We are a courier running trial flights from a depot to branch offices a short hop away. We need an eight-rotor parcel drone that depot staff can load and a pilot can watch over.

1. Quantity: 50 aircraft a year. A middle-priced product: some will be damaged, so spares must be affordable.
2. Load: 1.5 kg in our carton, 220 × 195 × 100 mm. One person loads it without tools. It rides at least 25 mm above wet grass and stays put at 0.8 g fore and aft.
3. Hover: 12 minutes with that load.
4. Battery: the packs we already own, 14.8 V, 10 Ah, 168 × 65 × 39 mm, 0.93 kg, with EC5 plugs. They are changed in the field without tools.
5. Lift: at full throttle, at least 1.75 times the loaded weight, for gusts.
6. Transport: it goes in a van rack bay 950 mm square and 450 mm high.
7. Mass: no more than 3.5 kg with battery, without parcel.
8. Landing: it survives 80 N down on the body (3 g) together with 50 N forward from drift.
9. Navigation: set routes by satellite and compass. Motor current must not upset the heading.
10. Safety: while someone is loading, no rotor may start, even if the processor hangs. The pilot can stop the motors at any time.
11. Repair: our mechanic changes a propeller, a motor or one side of the landing gear with hand tools and no soldering.
12. Weather: dry days from 0 to 40 °C, with dew and dust.

The maker is a small aircraft builder with suppliers for castings, machined parts, mouldings, sheet metal, routed sheet, printed parts, sewn goods and circuit boards.

The designer's answer:

## What the aircraft weighs and lifts

The mass budget is 2.7 kg without parcel. Adding up the groups gives more: hub 350 g, arms 350, motors 500, propellers 150, landing gear 330, power electronics 240, flight electronics 180, battery and tray 1,000, so 3.1 kg. I size the lift on that figure, though the wiring comes on top: 24 phase leads of about 0.33 m and the main leads, some 0.1 kg. With the parcel it is 4.6 kg, or 45 N.

A 220 × 150 mm propeller at 10,700 rpm should lift 11.3 N and take 0.16 N m. Eight, leaning 8°, lift 8 × 11.3 × cos 8° = 89.5 N.

## Fitting eight rotors into the van

| Choice | Alternative | Why it loses |
|---|---|---|
| 220 mm propellers, 24 mm between neighbouring tips | 280 mm, same gap | The ring grows to 397 mm radius and the aircraft to about 1,010 mm square; the bay is 950 |
| Fixed arms | Folding arms | The span is 855 mm unfolded, so eight hinges would buy nothing |
| Carton between the skids | Carton on the hub | The loader reaches over the blades, and the carton shades the satellite aerial |
| One leg a side | Two legs a side | One leg sees 33 MPa in the drift landing; a second adds a tube, a bracket and a tee |
| Laminate arm tubes | Aluminium, same size | 13 cm³ a tube: about 35 g against 18 g, or 136 g over eight arms |

The arms rise 8°. This lifts the motors 46 mm above the point where the arms' axes meet and costs 1% of the lift.

## Arms that bend, and what holds them

Each arm is an 18 mm tube with a 1 mm wall, clamped out to 114 mm along its axis; the motor is at 328 mm. Full lift gives 11.3 N × 214 mm = 2.4 N m, or 11 MPa on a section modulus of 215 mm³.

Stiffness is the weaker side. Taking 7 GPa for the laminate, the motor rises 2.7 mm at full lift. With 0.1 kg at its end the arm swings at about 32 Hz. Hover is at 127 Hz, so the rotors pass through this on run-up, and the flight control must be tuned below it. This stays open until an aircraft so tuned has flown; if it then answers gusts too slowly, the tube needs a thicker wall.

At the root, a nylon saddle and cap close on the tube between two 2 mm plates, 30 mm apart. A 0.3 mm slit draws shut and the halves then meet, so the bolts cannot crush the tube. Pegs set its angle. The inner two bolts close each clamp from below, so every arm stands by itself before the top plate goes on.

## Eight equal drives

| Per rotor | Needed | Available |
|---|---|---|
| Torque, full throttle | 0.16 N m | 16 A × 0.0104 N m/A = 0.166 N m, for 30 s, less the motor's own losses; lifting 1.75 × the weight needs only 0.14 N m |
| Torque, loaded hover | 0.08 N m, 7.7 A | 10 A steady |
| Speed controller | 16 A | 30 A |

A bought outrunner turns each propeller at its own speed, so there is no reducer. The motor's two 684 ball bearings guide the shaft, and a clip under the lower one takes the lift. An adapter centres the propeller on a round pilot and drives it by two flats. A washer rides on the same flats, so no torque reaches the nut, and both directions of rotation use one right-hand thread.

The motor mount is a printed spoon, open below for the screw key. I estimate its nodding frequency at over 210 Hz, against 178 Hz at top speed. That margin needs a test.

## Landing on two legs

The 50 N drift acts 266 mm up and tips the aircraft with 13.3 N m. The foam tips bear out to 195 mm, so 80 N resists with 15.6 N m. This sets the 398 mm length over the tips.

- **Leg**, 16 mm tube: 25 N × 220 mm at the tee's mouth, over 166 mm³, is 33 MPa.
- **Skid**, 12 mm tube with a 1.5 mm wall: the ground pushes up 40 N at 166 mm from the middle. At the tee's face that is 6.1 N m over 116 mm³, or 52 MPa, the highest stress I find in the gear.

The cradle rests on two cross rails between the skids, so the carton's weight reaches the ground without passing through the legs. The carton slides in from either end. Two straps at 20 N press it down with 4 × 20 × sin 70° = 75 N. With its weight that makes 90 N, so 0.8 g (11.8 N) needs a friction coefficient of 0.13.

## Pieces for fifty aircraft

Fifty aircraft need 400 of each arm fitting. That is too few to pay for moulds, while printed nylon needs neither moulds nor draft.

| Pieces | Material | Process | What it asks of the shape |
|---|---|---|---|
| Hub plates, controller deck, cradle, battery tray | Phenolic laminate | Routed | Flat, 2 mm, round inside corners |
| Arms, legs, skids, rails, mast | Phenolic laminate | Sawn; drilled in jigs or milled | Straight stock, plain holes and flats |
| Clamps, mounts, leg brackets, tees, rail fittings, battery stops, module holder, cases, cover, puck | PA12 | Powder printed | Play at bonded tubes, inserts for most machine threads |
| Adapters, spinners, mast foot | 6061-T6 | Turned, then milled | Round bodies, few cross features |
| Backing plates, propeller washers | 6061-T6 | Laser cut | Flat outlines |
| Strap bars | 6061-T6 | Sawn and tapped | Flat bar |
| Foam tips, pads | Foam | Sawn or laser cut | Plain tube and sheet |
| Power and controller boards | FR4 | Etched, coated | Flat, with the components on the board |

Motors, propellers, speed controllers, radios, satellite module, power module, buckles and webbing are bought.

## Current below, compass above

The battery hangs under the hub, 11 mm below the bolt heads. Its plug feeds a power module at the tail, then a distribution board between the plates. Full throttle draws 8 × 16 = 128 A; the plug takes 120 A steadily and 150 A for a minute. There is no main fuse, because a blown one would drop the aircraft. The controller watches voltage and current instead.

The phase leads run inside the arms. The motor's plug passes the mount and the tube, so a motor changes without soldering. The satellite and compass board stands on a mast, 116 mm above the speed controllers. Brass screws close its housing, because steel ones, 25 mm from the board's middle, would add a field of their own. The nearest steel screw is the mast's set screw, 45 mm below the board, and is calibrated out.

A latching switch at the tail turns off the buffer that all eight motor signals pass, whatever the processor does. In flight, the pilot's radio has a motor-cut channel, but the processor has to carry it out. Before release, the receiver must get its own way to turn off the same buffer, safe against a false cut, which would drop the aircraft. The model still lacks this link from the receiver to the buffer.

## Building and repairing it

1. Build each arm with its motor on the bench.
2. Fit the distribution board and speed controllers to the bottom plate, then clamp and plug in the arms one by one.
3. Bolt on the top plate, battery tray and landing gear.
4. Add the controller deck, radios, and the cover with its mast.
5. Fit the propellers, then the battery.

For a motor, the cover and deck come off to reach its plug. For one side of the gear, the cradle comes off, then the foam tips and rail pins on both sides, and the rails slide off the skid ends. Bracket, leg, tee and skid are then replaced as one bonded unit. A broken arm is the slow repair, since the top plate must come off.

## Check against the brief

| Need | Verdict |
|---|---|
| 50 a year, middle price | Processes suit the volume; not costed, so whether spares are affordable is open until the suppliers have quoted for them |
| Carton, no tools, 25 mm up | Met: 35 mm, and still 31 mm if the foam tips give until the tees touch the ground; straps with buckles |
| 0.8 g fore and aft | To be tested with real cartons |
| 12 min hover | Doubtful, and to be tested: 80% of 148 Wh at an estimated 560 W gives 12.7 min. The shafts take 8 × 0.08 N m × 796 rad/s = 509 W of that; if motors and controllers reach only 85% efficiency, it is 11.9 min, and the wiring's weight takes off another 0.4. Motors this small seldom do better, so before release the airframe must come down toward its 2.7 kg budget or get larger propellers |
| Depot's battery, no tools | Met: hook-and-loop straps and one plug |
| 1.75 × weight | 89.5 / 45.1 = 1.98 by estimate, or 1.94 with the wiring; to be tested |
| 950 × 950 × 450 mm | Met: 855 mm across, 385 mm high |
| 3.5 kg | Met by the tally, 3.1 kg, or 3.2 kg with the wiring; over my 2.7 kg budget |
| Hard landing | To be tested by drop; the skid at the tee is the weak spot, and its 52 MPa must first be compared with the tube maker's bending strength |
| Heading | To be tested at full current; the screws in the compass housing are brass, and the steel set screw below it must be calibrated out |
| Motor stop | Provided in hardware on the ground and by radio in flight, where the cut relies on the processor; so "at any time" is missed if that hangs, and both stops are to be tested |
| Repairs | Provided for the three named; the motor plugs sit just under the hatch's rim, so reaching them is to be tested. An arm takes longer |
| Dew, dust, 0 to 40 °C | Boards are coated, motors are open; to be tested |

design.py (build123d, millimetres) builds the pieces and their assembly, and ends with product, the parts list, where each made piece names the folder of its shop programs. Its other words: bodies: what moves as one, the first standing still; joins: how the copies of a body hold; joints: a tree, each at 0 in the pose drawn; cables: drawn only; order: each copy with the way it comes from, and how far; show: about six seconds of the product at work; carries: the load of its use; yearly: how many are made in a year; spec: the ratings, loads, sizes and flows of such a product; drives: what moves each axis; tools: tool points with their payload; balances: it walks, flies, swims or balances. Part 1 of 3:

FILE: design.py
"""Eight-rotor parcel drone. The nose points to +x; bearings count anticlockwise from it."""

import math
from functools import cache

from build123d import *


UP = (Align.CENTER, Align.CENTER, Align.MIN)
DOWN = (Align.CENTER, Align.CENTER, Align.MAX)
M2_CLEAR, M25_CLEAR, M3_CLEAR, M4_CLEAR = 2.2, 2.9, 3.4, 4.5
TAPPING_CLEAR, TAPPING_PILOT = 2.5, 1.8
LEAD_IN = 0.5
EDGE = 0.3
BOND = 0.2  # play of a tube that is bonded or pinned in a nylon fitting
GRIP = 0.04  # interference of a plug in its socket
SLIT = 0.3  # gap that a clamp's screws draw shut; then its halves meet, and the tube is squeezed no further
M3_INSERT_D, SHORT_INSERT, LONG_INSERT = 4, 4, 5.7  # heat-set inserts
TUBE_WALL = 1

# Arms
ARMS = 8
ARM_STEP = 360 / ARMS
ARM_Z = 240  # where the arms' axes meet
DIHEDRAL = 8
ARM_D, ARM_START, ARM_LENGTH = 18, 54, 246
PEG_D, PEG_HOLE, PEG_FROM_END = 2.9, 3.2, 20  # pegs clock the tube and stop it pulling out
MOTOR_AT = 328  # along the arm
BLADE_BEARINGS = (110, 70, 22, 176, 80, 33, 112, 102)
BAND_LENGTH, BAND_WALL = 31, 0.4

# Hub
PLATE_T, HUB_GAP, HUB_APOTHEM, HUB_CORNER = 2, 30, 94, 12
BOTTOM_Z = 233
FLOOR_Z = BOTTOM_Z + PLATE_T
TOP_Z = FLOOR_Z + HUB_GAP
DECK_Z = TOP_Z + PLATE_T
ROOT_BOLTS_X, ROOT_BOLT_Y = (60, 88), 12
ROOT_WEB, ROOT_BARREL_D, ROOT_STOP = 7.5, 21, 2
SADDLE_PEG_D, SADDLE_PEG_H, SADDLE_PEG_HOLE = 4, 1.8, 4.2  # two pegs set each saddle on the bottom plate
COLLAR_D, COLLAR_FROM, COLLAR_TO = 26, 98, 114
ARM_WINDOW_AT, ARM_WINDOW = 74, (28, 16)  # in the top plate only, since the bottom one carries the legs
PETAL = ((31, 5), (52, 13))  # radius and half width at each end of a cooling window
WINDOW_R = 3
BOTTOM_EYE_D, GROMMET_WALL, GROMMET_LIP = 52, 0.8, 1.5
HATCH_D, LEAD_WAY_R = 94, 41  # the hatch opens the way to the power board and the motor plugs, and the signal leads pass inside its rim
DECK_SCREW_R, DECK_EAR, DECK_WINDOW_D = 53, 10, 36
DECK_NUT_HOLE, DECK_NUT_D, DECK_NUT_T = 4.2, 5.6, 1.5  # M3 broaching nut
WING, TAIL, TAB_CORNER = (134, 56, 38), (135, 38, 12), 5  # reach, width at the hub and at the end
COVER_POSTS = [(x, side * y) for x, y in ((45, 28), (-48, 22)) for side in (1, -1)]  # the cover, which carries the compass, fits one way only
COVER_POST_H = 20

# Motor mount, about the point where the motor's axis crosses the arm's
SLEEVE_D, SLEEVE_FROM, SLEEVE_TO = 24, -66, -35
SPOON = (  # x, width, top, bottom, radius at the top, radius at the bottom
    (-37, 22.6, 11.3, -11.3, 11.1, 11.1),
    (-26, 24.5, 10.2, -10.6, 8, 10),
    (-14, 32, 8.2, -9.5, 3, 8),
    (0, 35, 8, -8.5, 2, 7),
)
SEAT_Z, SEAT_T = 7, 3.5
MOUNT_LUGS = [(x, y) for x in (-59, -37) for y in (12, -12)]
LUG_D, LUG_TOP, LUG_BOTTOM = 7, 5, -7
LUG_WASHER_D, LUG_WASHER_T = 6, 0.5
BELLY_TO, PINCH_TO, PINCH_SLIT = -43, -30, 0.7  # beyond the belly the spoon is one closed piece, which its own slit pinches on the tube's end
MOUNT_ROOM_D, WIREWAY_D, PLUG_WAY, PLUG_SLOT_W, CLIP_HOLE_D = 29, 15, (14, 7), 5.6, 8.4  # the motor's plug passes all the way
BACKING_D, BACKING_T = 25.5, 1.21
MOUNT_WINDOW_X, MOUNT_WINDOW_Z, MOUNT_WINDOW_D = -20, 0.5, 4
INSERT_D, INSERT_LENGTH = 3.5, 4

# Motor, from its seat: a bought 2212 outrunner
MOTOR_D, BASE_FLANGE = 28, 4.5
MOTOR_SCREWS = [(r * math.cos(math.radians(a)), r * math.sin(math.radians(a))) for r, a in ((8, 45), (9.5, 135), (8, 225), (9.5, 315))]  # M3 at 16 and 19, the 22-size motor pattern
BASE_VENT_D, BASE_VENT_R, BASE_VENTS = 5.5, 9.4, 4
BUSH_D, BUSH_BORE, BUSH_LIP = 5.7, 4.5, 0.3
BASE_SHOULDER_D, BASE_TUBE_D, BASE_TOP, BASE_BORE = 12.4, 10.97, 21.5, 7.6
BEARING_D, BEARING_W, INNER_RING_D, OUTER_RING_BORE = 9, 4, 5.6, 6  # 684
BEARING_SEAT_D = 8.99
STATOR_D, STATOR_BORE, STATOR_Z, STATOR_H, TEETH = 22, 11, 7.5, 12, 12
YOKE_D, TOOTH_W, SHOE_D, SLOT_OPENING, END_TURN = 13.2, 1.8, 20.2, 1.2, 1.5
MAGNETS, AIR_GAP, MAGNET_GAP, CAGE_BORE = 14, 0.3, 0.9, 24
RING_BORE, RING_Z, RING_TOP = 26, 5.5, 24.5
CAP_Z, CAP_RIM, CAP_TOP, CAP_TOP_D, CAP_SPIGOT_D = 22, 25.3, 27.5, 20, 25.95
CAP_VENT_D, CAP_VENT_R, CAP_VENTS = 4.5, 9.6, 6
SHAFT_D, SHAFT_PILOT_D, SHAFT_Z, SHAFT_TOP = 4, 3.97, -2.8, 31.5
SHIM_T, CLIP_T, GROOVE_D, GROOVE_W = 0.5, 0.6, 3.2, 0.65  # DIN 6799 3.2
ADAPTER_D, ADAPTER_FLANGE, ADAPTER_BOSS_D, ADAPTER_SCREW_R, ADAPTER_SCREWS = 19.5, 30, 11, 7.5, 3
ADAPTER_BORE_TOP, SCALLOP_D = 33.5, 4.8
PROP_BORE, PROP_FLATS = 8, 6  # the keyed hub that multicopter propellers for 2212 motors have
KEY_D, KEY_FLATS = PROP_BORE - 0.03, PROP_FLATS - 0.1
PROP_SEAT, PILOT_TOP, KEY_TOP, STUD_D, STUD_TOP = 36, 39, 45, 5, 53
SPINNER_D, SPINNER_SKIRT, SPINNER_H, SPINNER_TIP_D, SPINNER_ARC = 12.5, 4, 16.5, 2.4, 32
SPINNER_MOUTH, SPINNER_THREAD, SPINNER_DRILLED, TOMMY_D, TOMMY_Z = 0.6, 8.4, 9.7, 2, 13
TOMMY_SPOT_D, TOMMY_SPOT_SPAN = 3.175, 5  # spot faces of a 1/8 inch end mill start the drill square, and one on each side keeps the balance
STUD_PITCH, STUD_RUN_OUT, WASHER_T, WASHER_PLAY = 0.8, 1.2, 2.28, 0.3

# Propeller, about the middle of its hub: bought, moulded in glass-filled nylon and balanced
PROP_HUB_D, PROP_HUB_H, PROP_PILOT_DEPTH = 14, 8, 3.5
SPINNER_Z = PROP_SEAT + PROP_HUB_H + WASHER_T
PROP_PITCH, BLADE_STEEPEST = 150, 28  # loads the motor to 16 A
TRAILING_EDGE = 0.3
BLADE = (  # radius, chord, thickness, height of the chord's middle
    (4.5, 9.5, 4.8, -1), (13, 13, 4.6, -1.2), (24, 19, 3.7, -2.1), (36, 24, 3, -2.8), (50, 26, 2.5, -2.2),
    (64, 25, 2.1, -1.4), (78, 22, 1.7, -0.6), (90, 18, 1.4, 0), (99, 14, 1.1, 0.3), (106, 10, 0.9, 0.5), (110, 4, 0.6, 0.6),
)

# Landing gear and cradle
SKID_D, SKID_LENGTH, SKID_Y = 12, 388, 140
SKID_WALL = 1.5  # for a hard landing
FOAM_D, FOAM_BORE, FOAM_LENGTH, FOAM_FROM, FOAM_ROUND = 25, 11, 120, 79, 4
SKID_Z = FOAM_D / 2
LEG_D, LEG_LEAN, LEG_START, LEG_LENGTH, LEG_BOLT_FROM_END = 16, 6, 8, 208, 15
TEE_SLEEVE_D, TEE_LENGTH, TEE_SOCKET_D, TEE_HEIGHT = 17, 28, 20.5, 34
PIN_D, PIN_LENGTH, PIN_WALL = 2.5, 16, 0.5  # ISO 8752 spring pins place and clock tee and fittings on the skid; driven out, they free it from the cradle
BRACKET_T, BRACKET_SOCKET_D, BRACKET_DEPTH, BRACKET_BOSS_D, BRACKET_BOSS_SPAN = 5, 22, 28, 8, 24
BRACKET_RIB, BRACKET_RIB_SPLAY = (3, 22, 11), 16  # thickness, depth at the socket and at its end
BRACKET_SCREWS = [(x, 127) for x in (14, -14)]
RAIL_D, RAIL_X, RAIL_LENGTH = 10, 72, 290
SKID_PINS = (0, RAIL_X, -RAIL_X)
CRADLE_Z = 33
RAIL_Z = CRADLE_Z - RAIL_D / 2
FITTING_WIDE, FITTING_SOCKET_D, FITTING_EAR_T = 14, 14, 4
CRADLE_X, CRADLE_Y, CRADLE_CORNER = 92, 126, 6
CRADLE_SCALLOP = (50, 20)  # half length and depth beside each leg
CRADLE_WINDOW, CRADLE_WINDOW_PITCH, CRADLE_WINDOWS = (56, 42), (63, 49), (2, 4)
CRADLE_SLOT_X, CRADLE_SLOT_W = 76, 20
STRAP_W, STRAP_T, STRAP_BEND, STRAP_TAIL_Y, STRAP_KNEE_Y = 30, 1.2, 4, 111, 136
STRAP_SCREW_X, STRAP_SCREW_Y = 9.5, 118
BAR_LENGTH, BAR_W, BAR_T = 30, 8, 5
KEEPER_LENGTH, KEEPER_T = 26, 0.6
FIXED_STRAP, STRAP_SPARE = 178, 50  # length to the socket; free end behind the plug
BUCKLE_W, BUCKLE_H, BUCKLE_SPAN, BUCKLE_BAR_D, LADDER_AT = 36, 9, 50, 3, 6.5
PARCEL = (220, 195, 100)
PARCEL_Z = CRADLE_Z + PLATE_T

# Battery and power
BATTERY, BATTERY_PAD = (168, 65, 39), (150, 56, 2)
HANGER_H, STANDOFF_AF = 55, 5.5  # the pack has 11 mm under the screw heads, and is lifted 5 mm over the lip
TRAY_Z = BOTTOM_Z - HANGER_H - PLATE_T
BATTERY_Z = TRAY_Z + PLATE_T + BATTERY_PAD[2]
TRAY_X, TRAY_Y, TRAY_WAIST_Y, TRAY_EAR = 84, 52, 42, 18
STOP_T, STOP_W, STOP_SCREW_Y, FRONT_LIP_H, REAR_STOP_H = 7.5, 34, 11, 7, 16
STOP_X = BATTERY[0] / 2 + 1 + STOP_T / 2
BATTERY_LEAD_Z, BALANCE_PLUG, BALANCE_LEAD, BALANCE_Y = 27, (7.5, 15, 5.7), (10, 8, 1.6), 20  # JST XH, five poles
TRAY_SLOT, TRAY_SLOT_PITCH, TRAY_SLOTS, TRAY_SLOT_SLANT = (52, 15), 21, 7, 75
BATTERY_STRAP_X, BATTERY_STRAP_W, STRAP_SLOT = 35, 20, (22, 4)
POWER_MODULE, POWER_MODULE_X = (24, 28, 12), -114
HOLDER_PLAY, HOLDER_WALL, HOLDER_BOSS_D, HOLDER_VENT, HOLDER_LEAD_W = 0.4, 1.6, 7.5, (16, 20), 15
HOLDER_SCREWS = [(16, 11.5), (16, -11.5), (-16, 0)]
SWITCH_D, SWITCH_PITCH, SWITCH_THREAD, SWITCH_LENGTH, SWITCH_BEZEL_D, SWITCH_NUT_AF, SWITCH_NUT_T = 12, 0.75, 10, 20, 14, 14, 2
SWITCH_AT, SWITCH_PANEL_T, SWITCH_PANEL_H = (-13.8, 27, -8.5), 2.4, 17  # from the middle of the holder's top
BATTERY_PLUG, PLUG_NOSE = (20.3, 14, 10.2), (17.6, 7.5, 7.8)  # EC5
PDB_D, PDB_HOLES_R, PDB_SPACER_H, BOARD_T = 72, 45 / math.sqrt(2), 8, 1.6  # M3 on the 45 mm square of multicopter boards
PDB_Z = FLOOR_Z + PDB_SPACER_H
PDB_FEED, PDB_OUTLET, PDB_SOCKET = (-13, 8.5), (31, 2.8), (22, 0)  # battery leads, leads of one speed controller, 5 V socket
FEED_HOLE, OUTLET_HOLE = 4.4, 1.6
ESC, ESC_FROM, ESC_SOCKET_Z, ESC_SOCKET_DEPTH = (40, 9, 24), 56, 8.5, 6
MOTOR_PLUG = (14, 5.2, 13)  # MR30
TIE_AT, TIE_W, TIE_T, TIE_HOLE = 72, 2.5, 1, 3.2

FC_PAD_D, FC_PAD_T, FC_PAD_PITCH = 7, 5, 38  # four pads of soft foam (0.1 MPa) give 3 N/mm: the case swings at 46 Hz, and the rotors hover above 100
FC_BOARD, FC_HOLES, FC_CASE, FC_WALL, FC_BOARD_Z, FC_CASE_H = 56, 48, 60, 1.5, 4.5, 13.5
FC_Z = DECK_Z + PLATE_T + FC_PAD_T
FC_PORT_W, FC_NOTCH, FC_SCREW_SEAT = 41.5, 5.5, 2
FC_MOTOR_SOCKET, FC_AUX_SOCKET = 16.5, 6  # from the middle of a side; JST GH
FC_BUZZER, FC_BOOT = (11, -11), (-14, -16.5)
RADIO, RECEIVER, RADIO_Y, RADIO_PAD = (64, 38, 13), (48, 28, 11), 63, (46, 28, 4)  # both lie clear of every bolt head
RADIO_PANEL, RADIO_PLUG, RADIO_PLUG_Z = (1.5, 30, 8), (7, 12, 5), 7
RADIO_Z = DECK_Z + RADIO_PAD[2]

# Cover, mast and puck
COVER_WALL = 1.6
COVER = (  # x, half width, rim, crown
    (-84, 33, 285, 290), (-75, 39, 285, 292), (-60, 43, 285.5, 293.2), (-42, 51, 286, 293.8), (-22, 61, 286, 294), (-2, 66, 286, 294),
    (18, 65, 286, 294), (40, 59, 286, 293.8), (60, 49, 285, 293.2), (75, 40, 282, 291.8), (86, 34, 276, 287.5), (95, 29, 270.5, 280), (102, 24, 268, 272),
)
COVER_SEAT_Z, COVER_BOSS_D = DECK_Z + COVER_POST_H, 9
NOSE_VENTS, NOSE_VENT_W, NOSE_VENT_PITCH = 5, 3, 7.5
NOSE_VENT_ROWS = ((91, 12), (78, 8))  # x, length
SEAM_ROW, SEAM_W, SEAM_DEPTH = 3, 1, 0.5  # the seam between tail panel and crown
MAST_AT, MAST_SEAT_Z, MAST_PAD_T, MAST_CABLE_OFFSET = (-29, 41), 294, 6.5, 13.5
MAST_COLLAR_D, MAST_COLLAR_H, MAST_COLLAR_PLAY = 18, 2, 0.1
COVER_RIB_T, MAST_CABLE_SLOT, SLOT_RIM, SLOT_PAD_T = 3, (5.4, 10), 1.5, 4  # the slot passes a six-pole JST GH plug
FOOT_D, FOOT_FLANGE, FOOT_POST_D, FOOT_H, FOOT_BORE, FOOT_BORE_DEPTH, FOOT_SET_Z = 14, 4, 10, 42, 4.1, 18, 35
FOOT_THREAD, FOOT_DRILLED = 9, 11
MAST_D = 4
FOOT_FLAT, MAST_FLAT = 5.2, 1.5  # from the axis, toward the nose: flats on foot and mast keep the compass's heading
MAST_Z = MAST_SEAT_Z + FOOT_H - FOOT_BORE_DEPTH
PUCK_D, PUCK_Z, PUCK_SEAM, PUCK_H, PUCK_WALL, PUCK_BOSS = 78, 372, 4, 12.5, 1.5, 8
MAST_LENGTH = PUCK_Z - MAST_Z
MAST_FLATS = ((FOOT_SET_Z + FOOT_BORE_DEPTH - FOOT_H - 3.5, 7), (MAST_LENGTH - PUCK_BOSS - 1, PUCK_BOSS + 1))  # start, length
PUCK_SCREW_R, PUCK_BOARD_D, PUCK_BOARD_Z, PUCK_FLOOR = 25, 60, 3.5, 2.8
PUCK_CABLE_D, PUCK_CABLE_Z = 3.5, 6  # the cable leaves toward the nose
POINTER_X, POINTER_R, POINTER_DEPTH = 19, 4, 0.4


def polar(radius, degrees):
    return radius * math.cos(math.radians(degrees)), radius * math.sin(math.radians(degrees))


def turned(x, y, degrees):
    """The point x, y after a turn about the hub's axis."""
    spot = Vector(x, y).rotate(Axis.Z, degrees)
    return spot.X, spot.Y


def drill_point(d):
    """Height of the cone that a 118 degree drill leaves."""
    return d / 2 / math.tan(math.radians(59))


def outline(points, plane=Plane.XZ):
    """A closed outline; on the XZ plane it is the half section of a turned piece, as (radius, z)."""
    with BuildSketch(plane) as sketch:
        Polygon(*points, align=None)
    return sketch.sketch


def tube(d, length, wall=TUBE_WALL):
    with BuildPart() as part:
        with BuildSketch():
            Circle(d / 2)
            Circle(d / 2 - wall, mode=Mode.SUBTRACT)
        extrude(amount=length)
    return part.part


def slab(size, corner, edge=0):
    """A block with round corners that stands on z = 0."""
    with BuildPart() as part:
        with BuildSketch():
            RectangleRounded(size[0], size[1], corner)
        extrude(amount=size[2])
        if edge:
            fillet(part.faces().sort_by(Axis.Z)[-1].edges(), edge)
    return part.part


ARM_BEARINGS = [ARM_STEP * (k + 0.5) for k in range(ARMS)]
# The inner pair of bolts closes each clamp from below, so an arm stands by itself; their tips pin the top plate, which the outer pairs draw down.
CLAMP_SPOTS, ROOT_SPOTS = ([turned(x, y, bearing) for bearing in ARM_BEARINGS for y in (ROOT_BOLT_Y, -ROOT_BOLT_Y)] for x in ROOT_BOLTS_X)
HANGER_AT = turned(ROOT_BOLTS_X[1], ROOT_BOLT_Y, ARM_BEARINGS[0])  # four root bolts carry the battery
BRACKET_BOLT = turned(ROOT_BOLTS_X[1], ROOT_BOLT_Y, ARM_BEARINGS[1])  # and four the legs
BAY_BOLT = turned(ROOT_BOLTS_X[1], -ROOT_BOLT_Y, ARM_BEARINGS[0])  # four stand over the battery's way, and have their heads below
HOLDER_SPOTS = [(POWER_MODULE_X + x, y) for x, y in HOLDER_SCREWS]
ADAPTER_SPOTS = [polar(ADAPTER_SCREW_R, 180 + 360 * k / ADAPTER_SCREWS) for k in range(ADAPTER_SCREWS)]
STOP_SPOTS = [(x, y) for x in (STOP_X, -STOP_X) for y in (STOP_SCREW_Y, -STOP_SCREW_Y)]
HANGERS = [(sx * HANGER_AT[0], sy * HANGER_AT[1]) for sx in (1, -1) for sy in (1, -1)]
PDB_HOLES = [polar(PDB_HOLES_R, bearing) for bearing in ARM_BEARINGS[::2]]
DECK_SCREWS = [polar(DECK_SCREW_R, 45 + 90 * k) for k in range(4)]
TIE_HOLE_Y = (ESC[1] + TIE_T) / 2
LEG = Pos(0, SKID_Y, SKID_Z) * Rot(LEG_LEAN, 0, 0)  # the left leg's axis
LEG_END = LEG_START + LEG_LENGTH


# Hub


def hub_outline(*tabs):
    """The octagon of both hub plates; each tab is its sizes and its bearing, and grows out of a corner."""
    root = ROOT_BOLTS_X[1]
    with BuildSketch() as sketch:
        RegularPolygon(HUB_APOTHEM, ARMS, major_radius=False)
        fillet(sketch.vertices(), HUB_CORNER)
        blends = [Vector(v) for v in sketch.vertices()]
        for (reach, wide, narrow), bearing in tabs:
            Polygon(*[turned(x, y, bearing) for x, y in ((root, -wide / 2), (reach, -narrow / 2), (reach, narrow / 2), (root, wide / 2))], align=None)
        if tabs:
            fillet([v for v in sketch.vertices() if Vector(v) not in blends], TAB_CORNER)
    return sketch.sketch


def make_bottom_plate():
    (inner, narrow), (outer, wide) = PETAL
    with BuildSketch() as petal:
        Polygon((inner, -narrow), (outer, -wide), (outer, wide), (inner, narrow), align=None)
        fillet(petal.vertices(), WINDOW_R)
    with BuildPart() as plate:
        with BuildSketch():
            add(hub_outline((WING, 90), (WING, 270), (TAIL, 180)))
            Circle(BOTTOM_EYE_D / 2, mode=Mode.SUBTRACT)
            with PolarLocations(0, ARMS):
                add(petal.sketch, mode=Mode.SUBTRACT)
        extrude(amount=PLATE_T)
        with Locations(*CLAMP_SPOTS, *ROOT_SPOTS, *PDB_HOLES, *HOLDER_SPOTS, *[(x, side * y) for x, y in BRACKET_SCREWS for side in (1, -1)]):
            Hole(M3_CLEAR / 2)
        with Locations(*[polar(x, bearing) for x in ROOT_BOLTS_X for bearing in ARM_BEARINGS]):
            Hole(SADDLE_PEG_HOLE / 2)
        with PolarLocations(TIE_AT, ARMS), Locations((0, TIE_HOLE_Y), (0, -TIE_HOLE_Y)):
            Hole(TIE_HOLE / 2)
    return plate.part


def make_top_plate():
    with BuildPart() as plate:
        with BuildSketch():
            add(hub_outline())
            Circle(HATCH_D / 2, mode=Mode.SUBTRACT)
            with PolarLocations(ARM_WINDOW_AT, ARMS, ARM_BEARINGS[0]):
                SlotOverall(*ARM_WINDOW, rotation=90, mode=Mode.SUBTRACT)
        extrude(amount=PLATE_T)
        with Locations(*CLAMP_SPOTS, *ROOT_SPOTS, *COVER_POSTS):
            Hole(M3_CLEAR / 2)
        with Locations(*DECK_SCREWS):
            Hole(DECK_NUT_HOLE / 2)
    return plate.part


def make_controller_deck():
    """It bridges the hatch."""
    side = FC_CASE - 4
    with BuildPart() as deck:
        with BuildSketch() as plan:
            Rectangle(side, side)
            with PolarLocations(0, 2, 45, 180):
                SlotCenterToCenter(2 * DECK_SCREW_R, DECK_EAR)
            fillet([v for v in plan.vertices() if Vector(v).length < HATCH_D / 2], WINDOW_R)
            Circle(DECK_WINDOW_D / 2, mode=Mode.SUBTRACT)
        extrude(amount=PLATE_T)
        with Locations(*DECK_SCREWS):
            Hole(M3_CLEAR / 2)
        with GridLocations(FC_HOLES, FC_HOLES, 2, 2):
            Hole(M4_CLEAR / 2)
    return deck.part


def make_edge_grommet():
    """It lines the bottom plate's eye, where the main leads come up."""
    eye, bore, lip = BOTTOM_EYE_D / 2, BOTTOM_EYE_D / 2 - GROMMET_WALL, BOTTOM_EYE_D / 2 + GROMMET_LIP
    low, high = -GROMMET_WALL, PLATE_T + GROMMET_WALL
    with BuildPart() as grommet:
        revolve(outline([(bore, low), (lip, low), (lip, 0), (eye, 0), (eye, PLATE_T), (lip, PLATE_T), (lip, high), (bore, high)]), Axis.Z)
    return grommet.part


def root_half(side):
    """The upper (1) or lower (-1) half of the clamp that holds an arm between the plates; the origin is where the arms' axes meet."""
    slope = Plane(Rot(0, -DIHEDRAL, 0))
    axis = Axis((0, 0, 0), slope.x_dir)
    start, bore, barrel, collar = ARM_START - ROOT_STOP, ARM_D / 2, ROOT_BARREL_D / 2, COLLAR_D / 2
    with BuildPart() as half:
        with BuildSketch(Plane.XY.offset(FLOOR_Z - ARM_Z)):
            with Locations(*[(x, 0) for x in ROOT_BOLTS_X]):
                SlotCenterToCenter(2 * ROOT_BOLT_Y, ROOT_WEB, rotation=90)
        extrude(amount=HUB_GAP)
        revolve(outline([(start, 0), (start, barrel), (COLLAR_FROM - 1, barrel), (COLLAR_FROM + 1, collar), (COLLAR_TO - 1, collar), (COLLAR_TO, collar - 1), (COLLAR_TO, 0)], slope), axis)
        revolve(outline([(start, 0), (start, bore - 1.5), (ARM_START, bore - 1.5), (ARM_START, bore), (COLLAR_TO - LEAD_IN, bore), (COLLAR_TO, bore + LEAD_IN), (COLLAR_TO, 0)], slope), axis, mode=Mode.SUBTRACT)
        with Locations(Plane.XY.offset(TOP_Z - ARM_Z) if side > 0 else -Plane.XY.offset(FLOOR_Z - ARM_Z)):
            with Locations(*[(x, y) for x in ROOT_BOLTS_X for y in (ROOT_BOLT_Y, -ROOT_BOLT_Y)]):
                CounterSinkHole(M3_CLEAR / 2, M3_CLEAR / 2 + LEAD_IN, HUB_GAP, 90)
        split(bisect_by=slope.offset(side * SLIT / 2), keep=Keep.TOP if side > 0 else Keep.BOTTOM)
        with Locations(slope), Locations(Pos(ARM_START + PEG_FROM_END, 0, side * (bore + 1)) * Rot(90 + side * 90, 0, 0)):
            Cone(PEG_D / 2 + 0.1, PEG_D / 2 - 0.1, 2.4, align=UP)
    return half.part


def make_root_saddle():
    with BuildPart() as saddle:
        add(root_half(-1))
        with Locations(*[(x, 0, FLOOR_Z - ARM_Z) for x in ROOT_BOLTS_X]):
            Cylinder(SADDLE_PEG_D / 2, SADDLE_PEG_H, align=DOWN)
        chamfer(saddle.edges().filter_by(GeomType.CIRCLE).group_by(Axis.Z)[0], LEAD_IN)
    return saddle.part


def make_root_cap():
    with BuildPart() as cap:
        add(root_half(1))
        with Locations(*[(ROOT_BOLTS_X[0], y, TOP_Z - ARM_Z) for y in (ROOT_BOLT_Y, -ROOT_BOLT_Y)]):
            Cylinder(M3_INSERT_D / 2, LONG_INSERT, align=DOWN, mode=Mode.SUBTRACT)
    return cap.part


def make_arm():
    """Along z; the root's peg hole goes through, the mount's faces +x."""
    with BuildPart() as arm:
        add(tube(ARM_D, ARM_LENGTH))
        with Locations((0, 0, PEG_FROM_END), (ARM_D, 0, ARM_LENGTH - PEG_FROM_END)):
            Cylinder(PEG_HOLE / 2, 2 * ARM_D, rotation=(0, 90, 0), mode=Mode.SUBTRACT)
    return arm.part


# Motor mount


@cache
def mount_body():
    """Mount and belly as one: a round sleeve that flows into a spoon."""
    tube_end = ARM_START + ARM_LENGTH - MOTOR_AT
    sleeve, bore = SLEEVE_D / 2, ARM_D / 2
    with BuildPart() as body:
        for x, width, top, bottom, top_r, bottom_r in SPOON:
            with BuildSketch(Plane.YZ.offset(x)) as section:
                with Locations((0, (top + bottom) / 2)):
                    Rectangle(width, top - bottom)
                fillet(section.vertices().group_by(Axis.Y)[-1], top_r)
                fillet(section.vertices().group_by(Axis.Y)[0], bottom_r)
        loft()
        with BuildSketch(Plane.YZ):
            add(section.sketch_local)
            split(bisect_by=Plane.YZ, keep=Keep.BOTTOM)
        revolve(axis=Axis.Z, revolution_arc=180)
        revolve(outline([(SLEEVE_FROM, 0), (SLEEVE_FROM, sleeve - 1), (SLEEVE_FROM + 1, sleeve), (SLEEVE_TO - 0.5, sleeve), (SLEEVE_TO, sleeve - 0.5), (SLEEVE_TO, 0)], Plane.XY), Axis.X)
        with Locations(*[(x, y, LUG_BOTTOM) for x, y in MOUNT_LUGS]):
            Cylinder(LUG_D / 2, LUG_TOP - LUG_BOTTOM, align=UP)
        with Locations(*[(x, y, LUG_TOP) for x, y in MOUNT_LUGS]):
            Cylinder(LUG_WASHER_D / 2 + 0.15, SLEEVE_D, align=UP, mode=Mode.SUBTRACT)
        revolve(outline([(SLEEVE_FROM, 0), (SLEEVE_FROM, bore + LEAD_IN), (SLEEVE_FROM + LEAD_IN, bore), (PINCH_TO - 1.5, bore), (PINCH_TO - 1, bore + BOND / 2), (tube_end, bore + BOND / 2),
                         (tube_end, WIREWAY_D / 2), (-MOTOR_D / 2 - 7, WIREWAY_D / 2), (-MOTOR_D / 2 + 2, 2.5), (-MOTOR_D / 2 + 2, 0)], Plane.XY), Axis.X, mode=Mode.SUBTRACT)
        with Locations(*MOUNT_LUGS):
            Hole(M25_CLEAR / 2)
        with Locations(*[(x, y, LUG_BOTTOM + INSERT_LENGTH) for x, y in MOUNT_LUGS]):
            Cylinder(INSERT_D / 2, SLEEVE_D, align=DOWN, mode=Mode.SUBTRACT)
    return body.part


def seat_openings():
    """Through the motor's seat and its backing plate: screws, and a keyhole for the shaft's clip and the motor's plug."""
    with BuildSketch() as openings:
        Circle(CLIP_HOLE_D / 2)
        with Locations((-MOTOR_D / 4, 0)):
            SlotOverall(MOTOR_D / 2, PLUG_SLOT_W)
        with Locations(*MOTOR_SCREWS):
            Circle(M3_CLEAR / 2)
    return openings.sketch


def make_motor_mount():
    """The spoon is open below, where a key reaches the motor's screws. It nods at over 210 Hz, above the rotor's top speed."""
    seat, room, recess, ceiling = MOTOR_D / 2 + 0.2, MOUNT_ROOM_D / 2, BACKING_D / 2 + 0.2, SEAT_Z - SEAT_T
    with BuildPart() as mount:
        add(mount_body())
        for x, depth in ((BELLY_TO, SLEEVE_D), (PINCH_TO, PINCH_SLIT)):
            with Locations((x, 0, SLIT / 2)):
                Box(MOTOR_AT, 2 * SLEEVE_D, depth, align=(Align.MAX, Align.CENTER, Align.MAX), mode=Mode.SUBTRACT)
        revolve(outline([(0, SEAT_Z), (seat, SEAT_Z), (seat, SEAT_Z + 0.5), (seat + 4, SEAT_Z + 6.5), (0, SEAT_Z + 6.5)]), Axis.Z, mode=Mode.SUBTRACT)
        revolve(outline([(0, -SLEEVE_D), (recess, -SLEEVE_D), (recess, -6), (room, -3), (room, ceiling), (recess, ceiling), (recess, ceiling + BACKING_T), (0, ceiling + BACKING_T)]), Axis.Z, mode=Mode.SUBTRACT)
        with BuildSketch(Plane.YZ):
            with Locations((0, -0.5)):
                RectangleRounded(*PLUG_WAY, 1.5)
        extrude(amount=MOUNT_WINDOW_X - MOUNT_WINDOW_D, mode=Mode.SUBTRACT)
        with BuildSketch():
            add(seat_openings())
            with PolarLocations(BASE_VENT_R, BASE_VENTS - 1, -90, 270):
                Circle(BASE_VENT_D / 2)
        extrude(amount=SEAT_Z, mode=Mode.SUBTRACT)
        with Locations((MOUNT_WINDOW_X, 0, MOUNT_WINDOW_Z)):
            Cylinder(MOUNT_WINDOW_D / 2, 2 * SLEEVE_D, rotation=(90, 0, 0), mode=Mode.SUBTRACT)
    return mount.part


def make_mount_belly():
    with BuildPart() as belly:
        add(mount_body())
        split(bisect_by=Plane.XY.offset(-SLIT / 2), keep=Keep.BOTTOM)
        split(bisect_by=Plane.YZ.offset(BELLY_TO - SLIT), keep=Keep.BOTTOM)
        with Locations((ARM_START + ARM_LENGTH - PEG_FROM_END - MOTOR_AT, 0, -ARM_D / 2 - 1)):
            Cone(PEG_D / 2 + 0.1, PEG_D / 2 - 0.1, 2.4, align=UP)
    return belly.part


def make_backing_plate():
    """It spreads the motor screws' force over the nylon seat, and carries heat from them into the air."""
    with BuildPart() as plate:
        with BuildSketch():
            Circle(BACKING_D / 2)
            add(seat_openings(), mode=Mode.SUBTRACT)
            Rectangle(BACKING_D, PLUG_SLOT_W, align=(Align.MAX, Align.CENTER), mode=Mode.SUBTRACT)
            with PolarLocations(BASE_VENT_R - 0.7, BASE_VENTS - 1, -90, 270):
                Circle(BASE_VENT_D / 2 - 0.5, mode=Mode.SUBTRACT)
        extrude(amount=BACKING_T)
    return plate.part


# Motor: every piece has its origin on the axis, at the motor's seat


def make_motor_base():
    flange, shoulder, stem, seat, bore = MOTOR_D / 2, BASE_SHOULDER_D / 2, BASE_TUBE_D / 2, BEARING_SEAT_D / 2, BASE_BORE / 2
    with BuildPart() as base:
        revolve(outline([
            (seat + EDGE, 0), (flange - LEAD_IN, 0), (flange, LEAD_IN), (flange, BASE_FLANGE - LEAD_IN), (flange - LEAD_IN, BASE_FLANGE), (shoulder, BASE_FLANGE),
            (shoulder, STATOR_Z), (stem, STATOR_Z), (stem, BASE_TOP - EDGE), (stem - EDGE, BASE_TOP), (seat + EDGE, BASE_TOP), (seat, BASE_TOP - EDGE),
            (seat, BASE_TOP - BEARING_W), (bore, BASE_TOP - BEARING_W), (bore, BEARING_W), (seat, BEARING_W), (seat, EDGE)]), Axis.Z)
        with BuildSketch():
            with Locations(*MOTOR_SCREWS):
                Circle(3 / 2)
            with PolarLocations(BASE_VENT_R, BASE_VENTS):
                Circle(BASE_VENT_D / 2)
        extrude(amount=BASE_FLANGE, mode=Mode.SUBTRACT)
    return base.part


def make_lead_bush():
    """It lines the hole that the phase leads pass; its lip lies on the base."""
    bore, outside = BUSH_BORE / 2, BUSH_D / 2
    with BuildPart() as bush:
        revolve(outline([(bore, 0), (outside, 0), (outside, BASE_FLANGE), (outside + BUSH_LIP, BASE_FLANGE), (outside + BUSH_LIP, BASE_FLANGE + BUSH_LIP), (bore, BASE_FLANGE + BUSH_LIP)]), Axis.Z)
    return bush.part


def make_stator_core():
    with BuildPart() as core:
        with BuildSketch(Plane.XY.offset(STATOR_Z)):
            Circle(STATOR_D / 2)
            Circle(SHOE_D / 2, mode=Mode.SUBTRACT)
            with PolarLocations(STATOR_D / 2, TEETH, 180 / TEETH):
                Rectangle(3, SLOT_OPENING, mode=Mode.SUBTRACT)
            Circle(YOKE_D / 2)
            with PolarLocations((YOKE_D + SHOE_D) / 4, TEETH):
                Rectangle((SHOE_D - YOKE_D) / 2 + 0.6, TOOTH_W)
            Circle(STATOR_BORE / 2, mode=Mode.SUBTRACT)
        extrude(amount=STATOR_H)
        with Locations((0, 0, STATOR_Z)):
            Cone(STATOR_BORE / 2 + 0.4, STATOR_BORE / 2, 0.4, align=UP, mode=Mode.SUBTRACT)
    return core.part


def make_winding():
    """Twelve coils, and the ring of leads that joins them."""
    inner, outer = YOKE_D / 2 + 0.3, SHOE_D / 2 - 0.3
    with BuildPart() as coil:
        with BuildSketch(Plane.YZ.offset(inner)):
            with Locations((0, STATOR_Z + STATOR_H / 2)):
                SlotOverall(STATOR_H + 2 * END_TURN, TOOTH_W + 1.6, rotation=90)
                Rectangle(TOOTH_W, STATOR_H, mode=Mode.SUBTRACT)
        extrude(amount=outer - inner)
    with BuildPart() as winding:
        with PolarLocations(0, TEETH):
            add(coil.part)
        with BuildSketch(Plane.XY.offset(STATOR_Z - END_TURN - 0.4)):
            Circle(outer - 0.5)
            Circle(inner + 0.7, mode=Mode.SUBTRACT)
        extrude(amount=1)
    return winding.part


def make_magnet_set():
    outside = RING_BORE / 2 - 0.02
    with BuildPart() as magnets:
        with BuildSketch(Plane.XY.offset(STATOR_Z)):
            Circle(outside)
            Circle(STATOR_D / 2 + AIR_GAP, mode=Mode.SUBTRACT)
            with PolarLocations(outside, MAGNETS):
                Rectangle(5, MAGNET_GAP, mode=Mode.SUBTRACT)
        extrude(amount=STATOR_H)
        revolve(outline([(CAGE_BORE / 2, STATOR_Z + STATOR_H), (outside, STATOR_Z + STATOR_H), (outside, CAP_Z), (CAGE_BORE / 2, CAP_Z)]), Axis.Z)
    return magnets.part


def make_flux_ring():
    outside, bore = MOTOR_D / 2, RING_BORE / 2
    with BuildPart() as ring:
        revolve(outline([(bore + EDGE, RING_Z), (outside - EDGE, RING_Z), (outside, RING_Z + EDGE), (outside, RING_TOP), (bore + EDGE, RING_TOP), (bore, RING_TOP - EDGE), (bore, RING_Z + EDGE)]), Axis.Z)
    return ring.part


def make_bell_cap():
    spigot, bore = CAP_SPIGOT_D / 2, SHAFT_D / 2
    with BuildPart() as cap:
        revolve(outline([(bore + EDGE, CAP_Z), (spigot - EDGE, CAP_Z), (spigot, CAP_Z + EDGE), (spigot, RING_TOP), (MOTOR_D / 2, RING_TOP), (MOTOR_D / 2, CAP_RIM),
                         (CAP_TOP_D / 2, CAP_TOP), (bore, CAP_TOP), (bore, CAP_Z + EDGE)]), Axis.Z)
        with PolarLocations(CAP_VENT_R, CAP_VENTS, 180 / CAP_VENTS):
            Hole(CAP_VENT_D / 2, 2 * CAP_TOP)
        with PolarLocations(ADAPTER_SCREW_R, ADAPTER_SCREWS, 180):
            Hole(2 / 2, 2 * CAP_TOP)
    return cap.part


def make_shaft():
    journal, pilot, groove = SHAFT_D / 2, SHAFT_PILOT_D / 2, GROOVE_D / 2
    with BuildPart() as shaft:
        revolve(outline([
            (0, SHAFT_Z), (journal - EDGE, SHAFT_Z), (journal, SHAFT_Z + EDGE), (journal, -SHIM_T - GROOVE_W), (groove, -SHIM_T - GROOVE_W), (groove, -SHIM_T), (journal, -SHIM_T),
            (journal, CAP_TOP), (pilot, CAP_TOP), (pilot, SHAFT_TOP - EDGE), (pilot - EDGE, SHAFT_TOP), (0, SHAFT_TOP)]), Axis.Z)
    return shaft.part


def make_prop_adapter():
    """The shaft centres it. Its round pilot centres the propeller, and the flats above that drive it."""
    flange, boss, key, stud, bore = ADAPTER_D / 2, ADAPTER_BOSS_D / 2, KEY_D / 2, STUD_D / 2, SHAFT_D / 2
    with BuildPart() as adapter:
        revolve(outline([
            (bore + EDGE, CAP_TOP), (flange, CAP_TOP), (flange, ADAPTER_FLANGE - EDGE), (flange - EDGE, ADAPTER_FLANGE), (boss, ADAPTER_FLANGE), (boss, PROP_SEAT), (key, PROP_SEAT),
            (key, KEY_TOP - LEAD_IN), (key - LEAD_IN, KEY_TOP), (stud, KEY_TOP), (stud, STUD_TOP - 0.6), (stud - 0.6, STUD_TOP), (0, STUD_TOP),
            (0, ADAPTER_BORE_TOP + drill_point(SHAFT_D)), (bore, ADAPTER_BORE_TOP), (bore, CAP_TOP + EDGE)]), Axis.Z)
        with Locations((0, (KEY_FLATS + KEY_D) / 2, PILOT_TOP), (0, -(KEY_FLATS + KEY_D) / 2, PILOT_TOP)):
            Box(KEY_D, KEY_D, KEY_TOP - PILOT_TOP, align=UP, mode=Mode.SUBTRACT)
        with PolarLocations(ADAPTER_SCREW_R, ADAPTER_SCREWS, 180):
            Hole(M2_CLEAR / 2, 2 * STUD_TOP)
        with PolarLocations(CAP_VENT_R, CAP_VENTS, 180 / CAP_VENTS):  # scallops leave the bell's vents open
            Hole(SCALLOP_D / 2, 2 * STUD_TOP)
    return adapter.part


def make_spinner():
    """The pointed propeller nut; it stands on z = 0."""
    outside, thread = SPINNER_D / 2, STUD_D / 2
    with BuildPart() as spinner:
        with BuildSketch(Plane.XZ):
            with BuildLine():
                Polyline((SPINNER_TIP_D / 2, SPINNER_H), (0, SPINNER_H), (0, SPINNER_DRILLED + drill_point(4.2)), (4.2 / 2, SPINNER_DRILLED), (4.2 / 2, SPINNER_THREAD), (thread, SPINNER_THREAD),
                         (thread, SPINNER_MOUTH), (thread + SPINNER_MOUTH, 0), (outside - EDGE, 0), (outside, EDGE), (outside, SPINNER_SKIRT))
                RadiusArc((outside, SPINNER_SKIRT), (SPINNER_TIP_D / 2, SPINNER_H), -SPINNER_ARC)
            make_face()
        revolve(axis=Axis.Z)
        with Locations((0, 0, TOMMY_Z)):
            Cylinder(TOMMY_D / 2, SPINNER_D, rotation=(0, 90, 0), mode=Mode.SUBTRACT)
            with PolarLocations(TOMMY_SPOT_SPAN / 2, 2):
                Cylinder(TOMMY_SPOT_D / 2, outside, rotation=(0, 90, 0), align=UP, mode=Mode.SUBTRACT)
    return spinner.part


def key_hole(play=0):
    """The hole that slips over the adapter's flats."""
    with BuildSketch() as hole:
        Circle((PROP_BORE + play) / 2)
        Rectangle(PROP_HUB_D, PROP_FLATS + play, mode=Mode.INTERSECT)
    return hole.sketch


def make_prop_washer():
    """It rides on the adapter's flats, so no torque of the propeller reaches the spinner."""
    with BuildPart() as washer:
        Cylinder(SPINNER_D / 2, WASHER_T, align=UP)
        extrude(key_hole(WASHER_PLAY), amount=WASHER_T, mode=Mode.SUBTRACT)
    return washer.part


def blade_chord(radius, chord, middle):
    """Trailing and leading edge, as (y, z), of a blade that lies along +x and turns anticlockwise."""
    angle = min(math.degrees(math.atan(PROP_PITCH / (2 * math.pi * radius))), BLADE_STEEPEST)
    y, z = polar(chord / 2, angle)
    return Vector(-y, middle - z), Vector(y, middle + z)


@cache
def make_propeller_ccw():
    """Its bore is round below and keyed above, so it seats only the right way up."""
    land = Vector(0, TRAILING_EDGE / 2)
    with BuildPart() as blade:
        for radius, chord, thickness, middle in BLADE:
            tail, nose = blade_chord(radius, chord, middle)
            swell, hump = Vector(0, thickness * 4 / 3), tail + (nose - tail) * 0.5
            with BuildSketch(Plane.YZ.offset(radius)):
                with BuildLine():
                    Bezier(tail + land, hump + swell * 0.85, nose + swell * 0.75, nose)
                    Bezier(nose, nose - swell * 0.3, hump - swell * 0.05, tail - land)
                    Line(tail - land, tail + land)
                make_face()
        loft()
    with BuildPart() as propeller:
        Cylinder(PROP_HUB_D / 2, PROP_HUB_H)
        chamfer(propeller.edges().filter_by(GeomType.CIRCLE), EDGE)
        with PolarLocations(0, 2):
            add(blade.part)
        extrude(key_hole(), amount=PROP_HUB_H / 2, both=True, mode=Mode.SUBTRACT)
        with Locations(-Plane.XY.offset(-PROP_HUB_H / 2)):
            CounterSinkHole(PROP_BORE / 2, PROP_BORE / 2 + EDGE, PROP_PILOT_DEPTH, 90)
    return propeller.part


def make_propeller_cw():
    with BuildPart() as propeller:
        add(make_propeller_ccw())
        mirror(about=Plane.XZ, mode=Mode.REPLACE)
    return propeller.part


# Landing gear and cradle


def make_leg():
    """The lower hole lies across, where a landing with drift bends the tube least."""
    with BuildPart() as leg:
        add(tube(LEG_D, LEG_LENGTH))
        with Locations(Pos(0, 0, LEG_BOLT_FROM_END) * Rot(0, 0, 90), (0, 0, LEG_LENGTH - LEG_BOLT_FROM_END)):
            Cylinder(PEG_HOLE / 2, 2 * LEG_D, rotation=(0, 90, 0), mode=Mode.SUBTRACT)
    return leg.part


def make_skid():
    """Along z; its three pin holes lie in line, along y."""
    with BuildPart() as skid:
        add(tube(SKID_D, SKID_LENGTH, SKID_WALL))
        with Locations(*[(0, 0, SKID_LENGTH / 2 + x) for x in SKID_PINS]):
            Cylinder(PIN_D / 2, 2 * SKID_D, rotation=(90, 0, 0), mode=Mode.SUBTRACT)
    return skid.part


def make_rail():
    return tube(RAIL_D, RAIL_LENGTH)


def make_foam_tip():
    with BuildPart() as foam:
        add(tube(FOAM_D, FOAM_LENGTH, (FOAM_D - FOAM_BORE) / 2))
        fillet(foam.edges().filter_by(GeomType.CIRCLE).group_by(SortBy.RADIUS)[-1], FOAM_ROUND)
    return foam.part


def skid_bore(length):
    """Half section, about x, of a seat for the skid with a lead-in at each end."""
    bore, end = (SKID_D + BOND) / 2, length / 2
    return outline([(-end, 0), (-end, bore + LEAD_IN), (LEAD_IN - end, bore), (end - LEAD_IN, bore), (end, bore + LEAD_IN), (end, 0)], Plane.XY)


def make_skid_tee():
    """The skid runs along x, the leg along z. The cross bolt clocks the leg while its bond cures, and carries the parcel should the bond fail."""
    socket, bore, bolt_z = TEE_SOCKET_D / 2, (LEG_D + BOND) / 2, LEG_START + LEG_BOLT_FROM_END
    with BuildPart() as tee:
        Cylinder(TEE_SLEEVE_D / 2, TEE_LENGTH, rotation=(0, 90, 0))
        chamfer(tee.edges().filter_by(GeomType.CIRCLE), 0.8)
        revolve(outline([(0, 0), (socket - 3, 0), (socket, LEG_START - 2), (socket, TEE_HEIGHT - 0.8), (socket - 0.8, TEE_HEIGHT), (0, TEE_HEIGHT)]), Axis.Z)
        with Locations((0, 0, bolt_z)):
            Cylinder(BRACKET_BOSS_D / 2, BRACKET_BOSS_SPAN, rotation=(90, 0, 0))
            Cylinder(M3_CLEAR / 2, BRACKET_BOSS_SPAN, rotation=(90, 0, 0), mode=Mode.SUBTRACT)
        revolve(outline([(0, LEG_START), (bore, LEG_START), (bore, TEE_HEIGHT - LEAD_IN), (bore + LEAD_IN, TEE_HEIGHT), (0, TEE_HEIGHT)]), Axis.Z, mode=Mode.SUBTRACT)
        revolve(skid_bore(TEE_LENGTH), Axis.X, mode=Mode.SUBTRACT)
        Cylinder(PIN_D / 2, 2 * TEE_SLEEVE_D, rotation=(90 - LEG_LEAN, 0, 0), mode=Mode.SUBTRACT)
    return tee.part


def make_leg_bracket():
    """In the hub's coordinates, with z = 0 at the underside of the bottom plate."""
    leg = Plane(Pos(0, 0, -BOTTOM_Z) * LEG * Pos(0, 0, LEG_END))
    (bolt_x, bolt_y), (screw_x, screw_y), rim = BRACKET_BOLT, BRACKET_SCREWS[0], 6
    bore = (LEG_D + BOND) / 2
    with BuildPart() as bracket:
        with BuildSketch():
            Polygon((bolt_x + rim, bolt_y - rim), (screw_x + rim - 1, screw_y + rim), (1 - screw_x - rim, screw_y + rim), (-bolt_x - rim, bolt_y - rim), align=None)
            fillet(vertices(), 4)
        extrude(amount=-BRACKET_T)
        with Locations(leg), Locations((0, 0, 4)):
            Cylinder(BRACKET_SOCKET_D / 2, BRACKET_DEPTH + 4, align=DOWN)
        with Locations(leg), Locations((0, 0, -LEG_BOLT_FROM_END)):
            Cylinder(BRACKET_BOSS_D / 2, BRACKET_BOSS_SPAN, rotation=(0, 90, 0))
        thick, deep, shallow = BRACKET_RIB
        reach = leg.origin.Y - bolt_y + rim - 1
        for side in (1, -1):  # a rib runs to each root bolt and takes the leg's moment there
            rib = Plane(origin=(side * 5, leg.origin.Y, 0), x_dir=polar(1, side * BRACKET_RIB_SPLAY - 90), z_dir=polar(1, side * BRACKET_RIB_SPLAY - 180))
            extrude(outline([(0, -1), (0, -deep), (bore, -deep), (reach, -shallow), (reach, -1)], rib), amount=thick / 2, both=True)
        socket = outline([(0, 0), (bore, 0), (bore, LEAD_IN - BRACKET_DEPTH), (bore + LEAD_IN, -BRACKET_DEPTH), (0, -BRACKET_DEPTH)], Plane(leg.origin, leg.x_dir, -leg.y_dir))
        revolve(socket, Axis(leg.origin, leg.z_dir), mode=Mode.SUBTRACT)
        with Locations(leg), Locations((0, 0, -LEG_BOLT_FROM_END)):
            Cylinder(M3_CLEAR / 2, BRACKET_BOSS_SPAN, rotation=(0, 90, 0), mode=Mode.SUBTRACT)
        with Locations((bolt_x, bolt_y), (-bolt_x, bolt_y), *BRACKET_SCREWS):
            Cylinder(M3_CLEAR / 2, BRACKET_T, align=DOWN, mode=Mode.SUBTRACT)
    return bracket.part


def make_rail_fitting():
    """About the skid's axis; the rail comes in from -y."""
    rail_z, top = RAIL_Z - SKID_Z, CRADLE_Z - SKID_Z
    ear_y, edge_y, end_y = STRAP_SCREW_Y - SKID_Y, CRADLE_Y - SKID_Y + 1, RAIL_LENGTH / 2 - SKID_Y
    mouth_y, bore = ear_y - 6, (RAIL_D + BOND) / 2
    with BuildPart() as fitting:
        Cylinder(TEE_SLEEVE_D / 2, FITTING_WIDE, rotation=(0, 90, 0))
        Box(FITTING_SOCKET_D - 4, TEE_SLEEVE_D - 4, rail_z, align=UP)
        with BuildSketch(Plane.XZ.offset(-end_y - 2)):
            with Locations((0, rail_z)):
                Circle(FITTING_SOCKET_D / 2 - 0.1)
        extrude(amount=end_y + 2 - mouth_y)
        with BuildSketch(Plane.XY.offset(top)):
            with Locations((0, ear_y)):
                SlotCenterToCenter(2 * STRAP_SCREW_X, 9)
        extrude(amount=-FITTING_EAR_T)
        with BuildSketch(Plane.XZ.offset(-end_y)):
            with Locations((0, rail_z)):
                Circle(bore)
        extrude(amount=end_y - mouth_y, mode=Mode.SUBTRACT)
        with Locations((0, edge_y, top)):  # the cradle lies on the bare rail
            Box(BAR_LENGTH, 30, 5, align=(Align.CENTER, Align.MAX, Align.MIN), mode=Mode.SUBTRACT)
            Box(RAIL_D - 2, 30, 5, align=(Align.CENTER, Align.MAX, Align.MAX), mode=Mode.SUBTRACT)
        with Locations((STRAP_SCREW_X, ear_y, top - FITTING_EAR_T), (-STRAP_SCREW_X, ear_y, top - FITTING_EAR_T)):
            Cylinder(3.1, RAIL_D, align=DOWN, mode=Mode.SUBTRACT)
            Cylinder(M3_CLEAR / 2, FITTING_EAR_T, align=UP, mode=Mode.SUBTRACT)
        revolve(skid_bore(FITTING_WIDE), Axis.X, mode=Mode.SUBTRACT)
        Cylinder(PIN_D / 2, TEE_SLEEVE_D + 1, rotation=(90, 0, 0), mode=Mode.SUBTRACT)
    return fitting.part


STRAP_SCREWS = [(sx * RAIL_X + dx, sy * STRAP_SCREW_Y) for sx in (1, -1) for sy in (1, -1) for dx in (STRAP_SCREW_X, -STRAP_SCREW_X)]

def make_cradle():
    half, depth = CRADLE_SCALLOP
    radius = (half**2 + depth**2) / (2 * depth)
    with BuildPart() as cradle:
        with BuildSketch() as plan:
            Rectangle(2 * CRADLE_X, 2 * CRADLE_Y)
            with GridLocations(0, 2 * (CRADLE_Y - depth + radius), 1, 2):
                Circle(radius, mode=Mode.SUBTRACT)
            fillet([v for v in plan.vertices() if abs(v.X) > 1], CRADLE_CORNER)
            with GridLocations(*CRADLE_WINDOW_PITCH, *CRADLE_WINDOWS):
                RectangleRounded(*CRADLE_WINDOW, CRADLE_CORNER, mode=Mode.SUBTRACT)
            with GridLocations(2 * CRADLE_SLOT_X, CRADLE_WINDOW_PITCH[1], 2, CRADLE_WINDOWS[1]):
                RectangleRounded(CRADLE_SLOT_W, CRADLE_WINDOW[1], CRADLE_CORNER, mode=Mode.SUBTRACT)
        extrude(amount=PLATE_T)
        with Locations(*STRAP_SCREWS):
            Hole(M3_CLEAR / 2)
    return cradle.part


def make_strap_bar():
    with BuildPart() as bar:
        Box(BAR_LENGTH, BAR_W, BAR_T, align=UP)
        with GridLocations(2 * STRAP_SCREW_X, 0, 2, 1):
            Hole(3 / 2)
    return bar.part


def run_length(run):
    return sum(math.dist(a, b) for a, b in zip(run, run[1:]))


def carried_on(run, length, sense):
    """The run, carried on level, outward (1) or inward (-1), until it has that length."""
    return [*run, (run[-1][0] + sense * (length - run_length(run)), run[-1][1])]


# Drawn to 20 N or more, the two straps hold the rated parcel by friction against 0.8 g fore and aft; it slides in from either end.
# Runs of half a parcel strap, as (y, z) of the webbing's middle. The right halves end in the sockets, the left ones pull tight through the plugs.
STRAP_Z = PARCEL_Z + STRAP_T / 2
OVER_PARCEL = [(STRAP_TAIL_Y, STRAP_Z), (STRAP_KNEE_Y, STRAP_Z), (PARCEL[1] / 2 + 1.5, STRAP_Z + PARCEL[2])]
TO_FLOOR = [(STRAP_TAIL_Y, STRAP_Z), (STRAP_SCREW_Y + 6, STRAP_Z), (CRADLE_Y + 2, STRAP_Z + 1), (CRADLE_Y + KEEPER_LENGTH + 6, STRAP_Z + 1), (SKID_Y + 65, STRAP_T / 2)]
PULL_STRAP = 2 * (run_length(OVER_PARCEL) + OVER_PARCEL[-1][0]) - BUCKLE_SPAN - FIXED_STRAP
FRONT_FIXED, FRONT_PULL = (carried_on(OVER_PARCEL, length, -1) for length in (FIXED_STRAP, PULL_STRAP))
REAR_FIXED, REAR_PULL = (carried_on(TO_FLOOR, length, 1) for length in (FIXED_STRAP, PULL_STRAP))
LOOP_R = BUCKLE_BAR_D / 2 + STRAP_T


def strap_half(run, spare=0):
    """spare: the free end, which doubles back under the plug's ladder bar."""
    (end_y, end_z), back = run[-1], math.copysign(1, run[-2][0] - run[-1][0])
    over, lying = end_z + 2 * LOOP_R - STRAP_T, end_z + STRAP_T + 0.1
    free_end = [(end_y, over), (end_y + back * (LADDER_AT + 3), over), (end_y + back * (LADDER_AT + 15), lying), (end_y + back * spare, lying)]
    with BuildPart() as strap:
        with BuildSketch(Plane.YZ):
            for points in (run, free_end) if spare else (run,):
                with BuildLine():
                    FilletPolyline(*points, radius=STRAP_BEND)
                    offset(amount=STRAP_T / 2, side=Side.BOTH)
                make_face()
            with Locations((end_y, end_z - STRAP_T / 2 + LOOP_R)):
                Circle(LOOP_R - 0.1)
                Circle(BUCKLE_BAR_D / 2 + 0.02, mode=Mode.SUBTRACT)
        extrude(amount=STRAP_W / 2, both=True)
        with Locations((STRAP_SCREW_X, STRAP_SCREW_Y, STRAP_Z), (-STRAP_SCREW_X, STRAP_SCREW_Y, STRAP_Z)):
            Cylinder(M3_CLEAR / 2, 2 * STRAP_T, mode=Mode.SUBTRACT)
    return strap.part


def make_strap_keeper():
    with BuildPart() as keeper:
        with BuildSketch(Plane.XZ):
            RectangleRounded(STRAP_W + 2 * KEEPER_T, STRAP_T + 2 * KEEPER_T, KEEPER_T)
            Rectangle(STRAP_W, STRAP_T, mode=Mode.SUBTRACT)
        extrude(amount=KEEPER_LENGTH / 2, both=True)
    return keeper.part


def buckle_end(length, behind=3):
    """A half of the buckle up to y = length, with the bar that the webbing goes round."""
    with BuildPart() as end:
        with BuildSketch():
            with Locations((0, (length - behind) / 2)):
                RectangleRounded(BUCKLE_W, length + behind, 2)
            with Locations((0, 4)):
                Rectangle(STRAP_W + 0.6, behind + 5, align=(Align.CENTER, Align.MAX), mode=Mode.SUBTRACT)
        extrude(amount=BUCKLE_H)
        with Locations((0, 0, LOOP_R)):
            Cylinder(BUCKLE_BAR_D / 2, STRAP_W + 2, rotation=(0, 90, 0))
    return end.part


def make_buckle_socket():
    with BuildPart() as socket:
        add(buckle_end(BUCKLE_SPAN - 10))
        with Locations((0, BUCKLE_SPAN - 10, BUCKLE_H / 2)):
            Box(BUCKLE_W - 4, 30, BUCKLE_H - 3.6, align=(Align.CENTER, Align.MAX, Align.CENTER), mode=Mode.SUBTRACT)
        with Locations((BUCKLE_W / 2, 22), (-BUCKLE_W / 2, 22)):
            add(slab((10, 16, BUCKLE_H), 3), mode=Mode.SUBTRACT)
    return socket.part


def make_buckle_plug():
    side = BUCKLE_W / 2
    with BuildPart() as plug:
        add(buckle_end(10, LADDER_AT + 2))
        with Locations((0, -LADDER_AT, BUCKLE_H)):
            Box(STRAP_W + 2, BUCKLE_BAR_D, BUCKLE_H - 2 * LOOP_R, align=DOWN)
        with BuildSketch(Plane.XY.offset(2)):
            Polygon((side - 5, 9), (side - 2.5, 9), (side - 2.5, 20.3), (side - 0.5, 20.3), (side - 4, 35), (side - 6, 35), align=None)
            mirror(about=Plane.YZ)
            with Locations((0, 21)):
                Rectangle(5, 24)
        extrude(amount=BUCKLE_H - 4)
    return plug.part


def make_parcel():
    with BuildPart() as parcel:
        Box(*PARCEL, align=UP)
        fillet(parcel.edges(), 2)
        with Locations((0, 0, PARCEL[2])):  # where the flaps meet
            Box(PARCEL[0], 1.5, 2, align=DOWN, mode=Mode.SUBTRACT)
    return parcel.part


# Battery and power

BATTERY_STRAP_Y = (BATTERY[1] + STRAP_T) / 2


def make_battery_tray():
    ear_x, end_x = TRAY_X - TRAY_EAR, STOP_X + STOP_T / 2 + 2
    with BuildPart() as tray:
        with BuildSketch() as plan:
            Polygon((0, 0), (end_x, 0), (end_x, STOP_W / 2 + 1), (TRAY_X, TRAY_Y), (ear_x, TRAY_Y), (ear_x - TRAY_Y + TRAY_WAIST_Y, TRAY_WAIST_Y), (0, TRAY_WAIST_Y), align=None)
            mirror(about=Plane.YZ)
            mirror(about=Plane.XZ)
            fillet(plan.vertices(), 2 * WINDOW_R)
            with GridLocations(TRAY_SLOT_PITCH, 0, TRAY_SLOTS, 1):
                SlotOverall(*TRAY_SLOT, rotation=TRAY_SLOT_SLANT, mode=Mode.SUBTRACT)
            with GridLocations(2 * BATTERY_STRAP_X, 2 * BATTERY_STRAP_Y, 2, 2):
                SlotOverall(*STRAP_SLOT, mode=Mode.SUBTRACT)
        extrude(amount=PLATE_T)
        with Locations(*HANGERS, *STOP_SPOTS):
            Hole(M3_CLEAR / 2)
    return tray.part


def make_battery_pad():
    return slab(BATTERY_PAD, 5)


def battery_stop(height):
    """It stands on the tray, against one end of the pack."""
    with BuildPart() as stop:
        add(slab((STOP_T, STOP_W, height), 2.5, 1.5))
        with GridLocations(0, 2 * STOP_SCREW_Y, 1, 2):
            Cylinder(M3_INSERT_D / 2, SHORT_INSERT, align=UP, mode=Mode.SUBTRACT)
            Cylinder(M3_CLEAR / 2, SHORT_INSERT + 1.5, align=UP, mode=Mode.SUBTRACT)
    return stop.part


def make_battery_lip():
    return battery_stop(FRONT_LIP_H)


def make_battery_stop():
    return battery_stop(REAR_STOP_H)
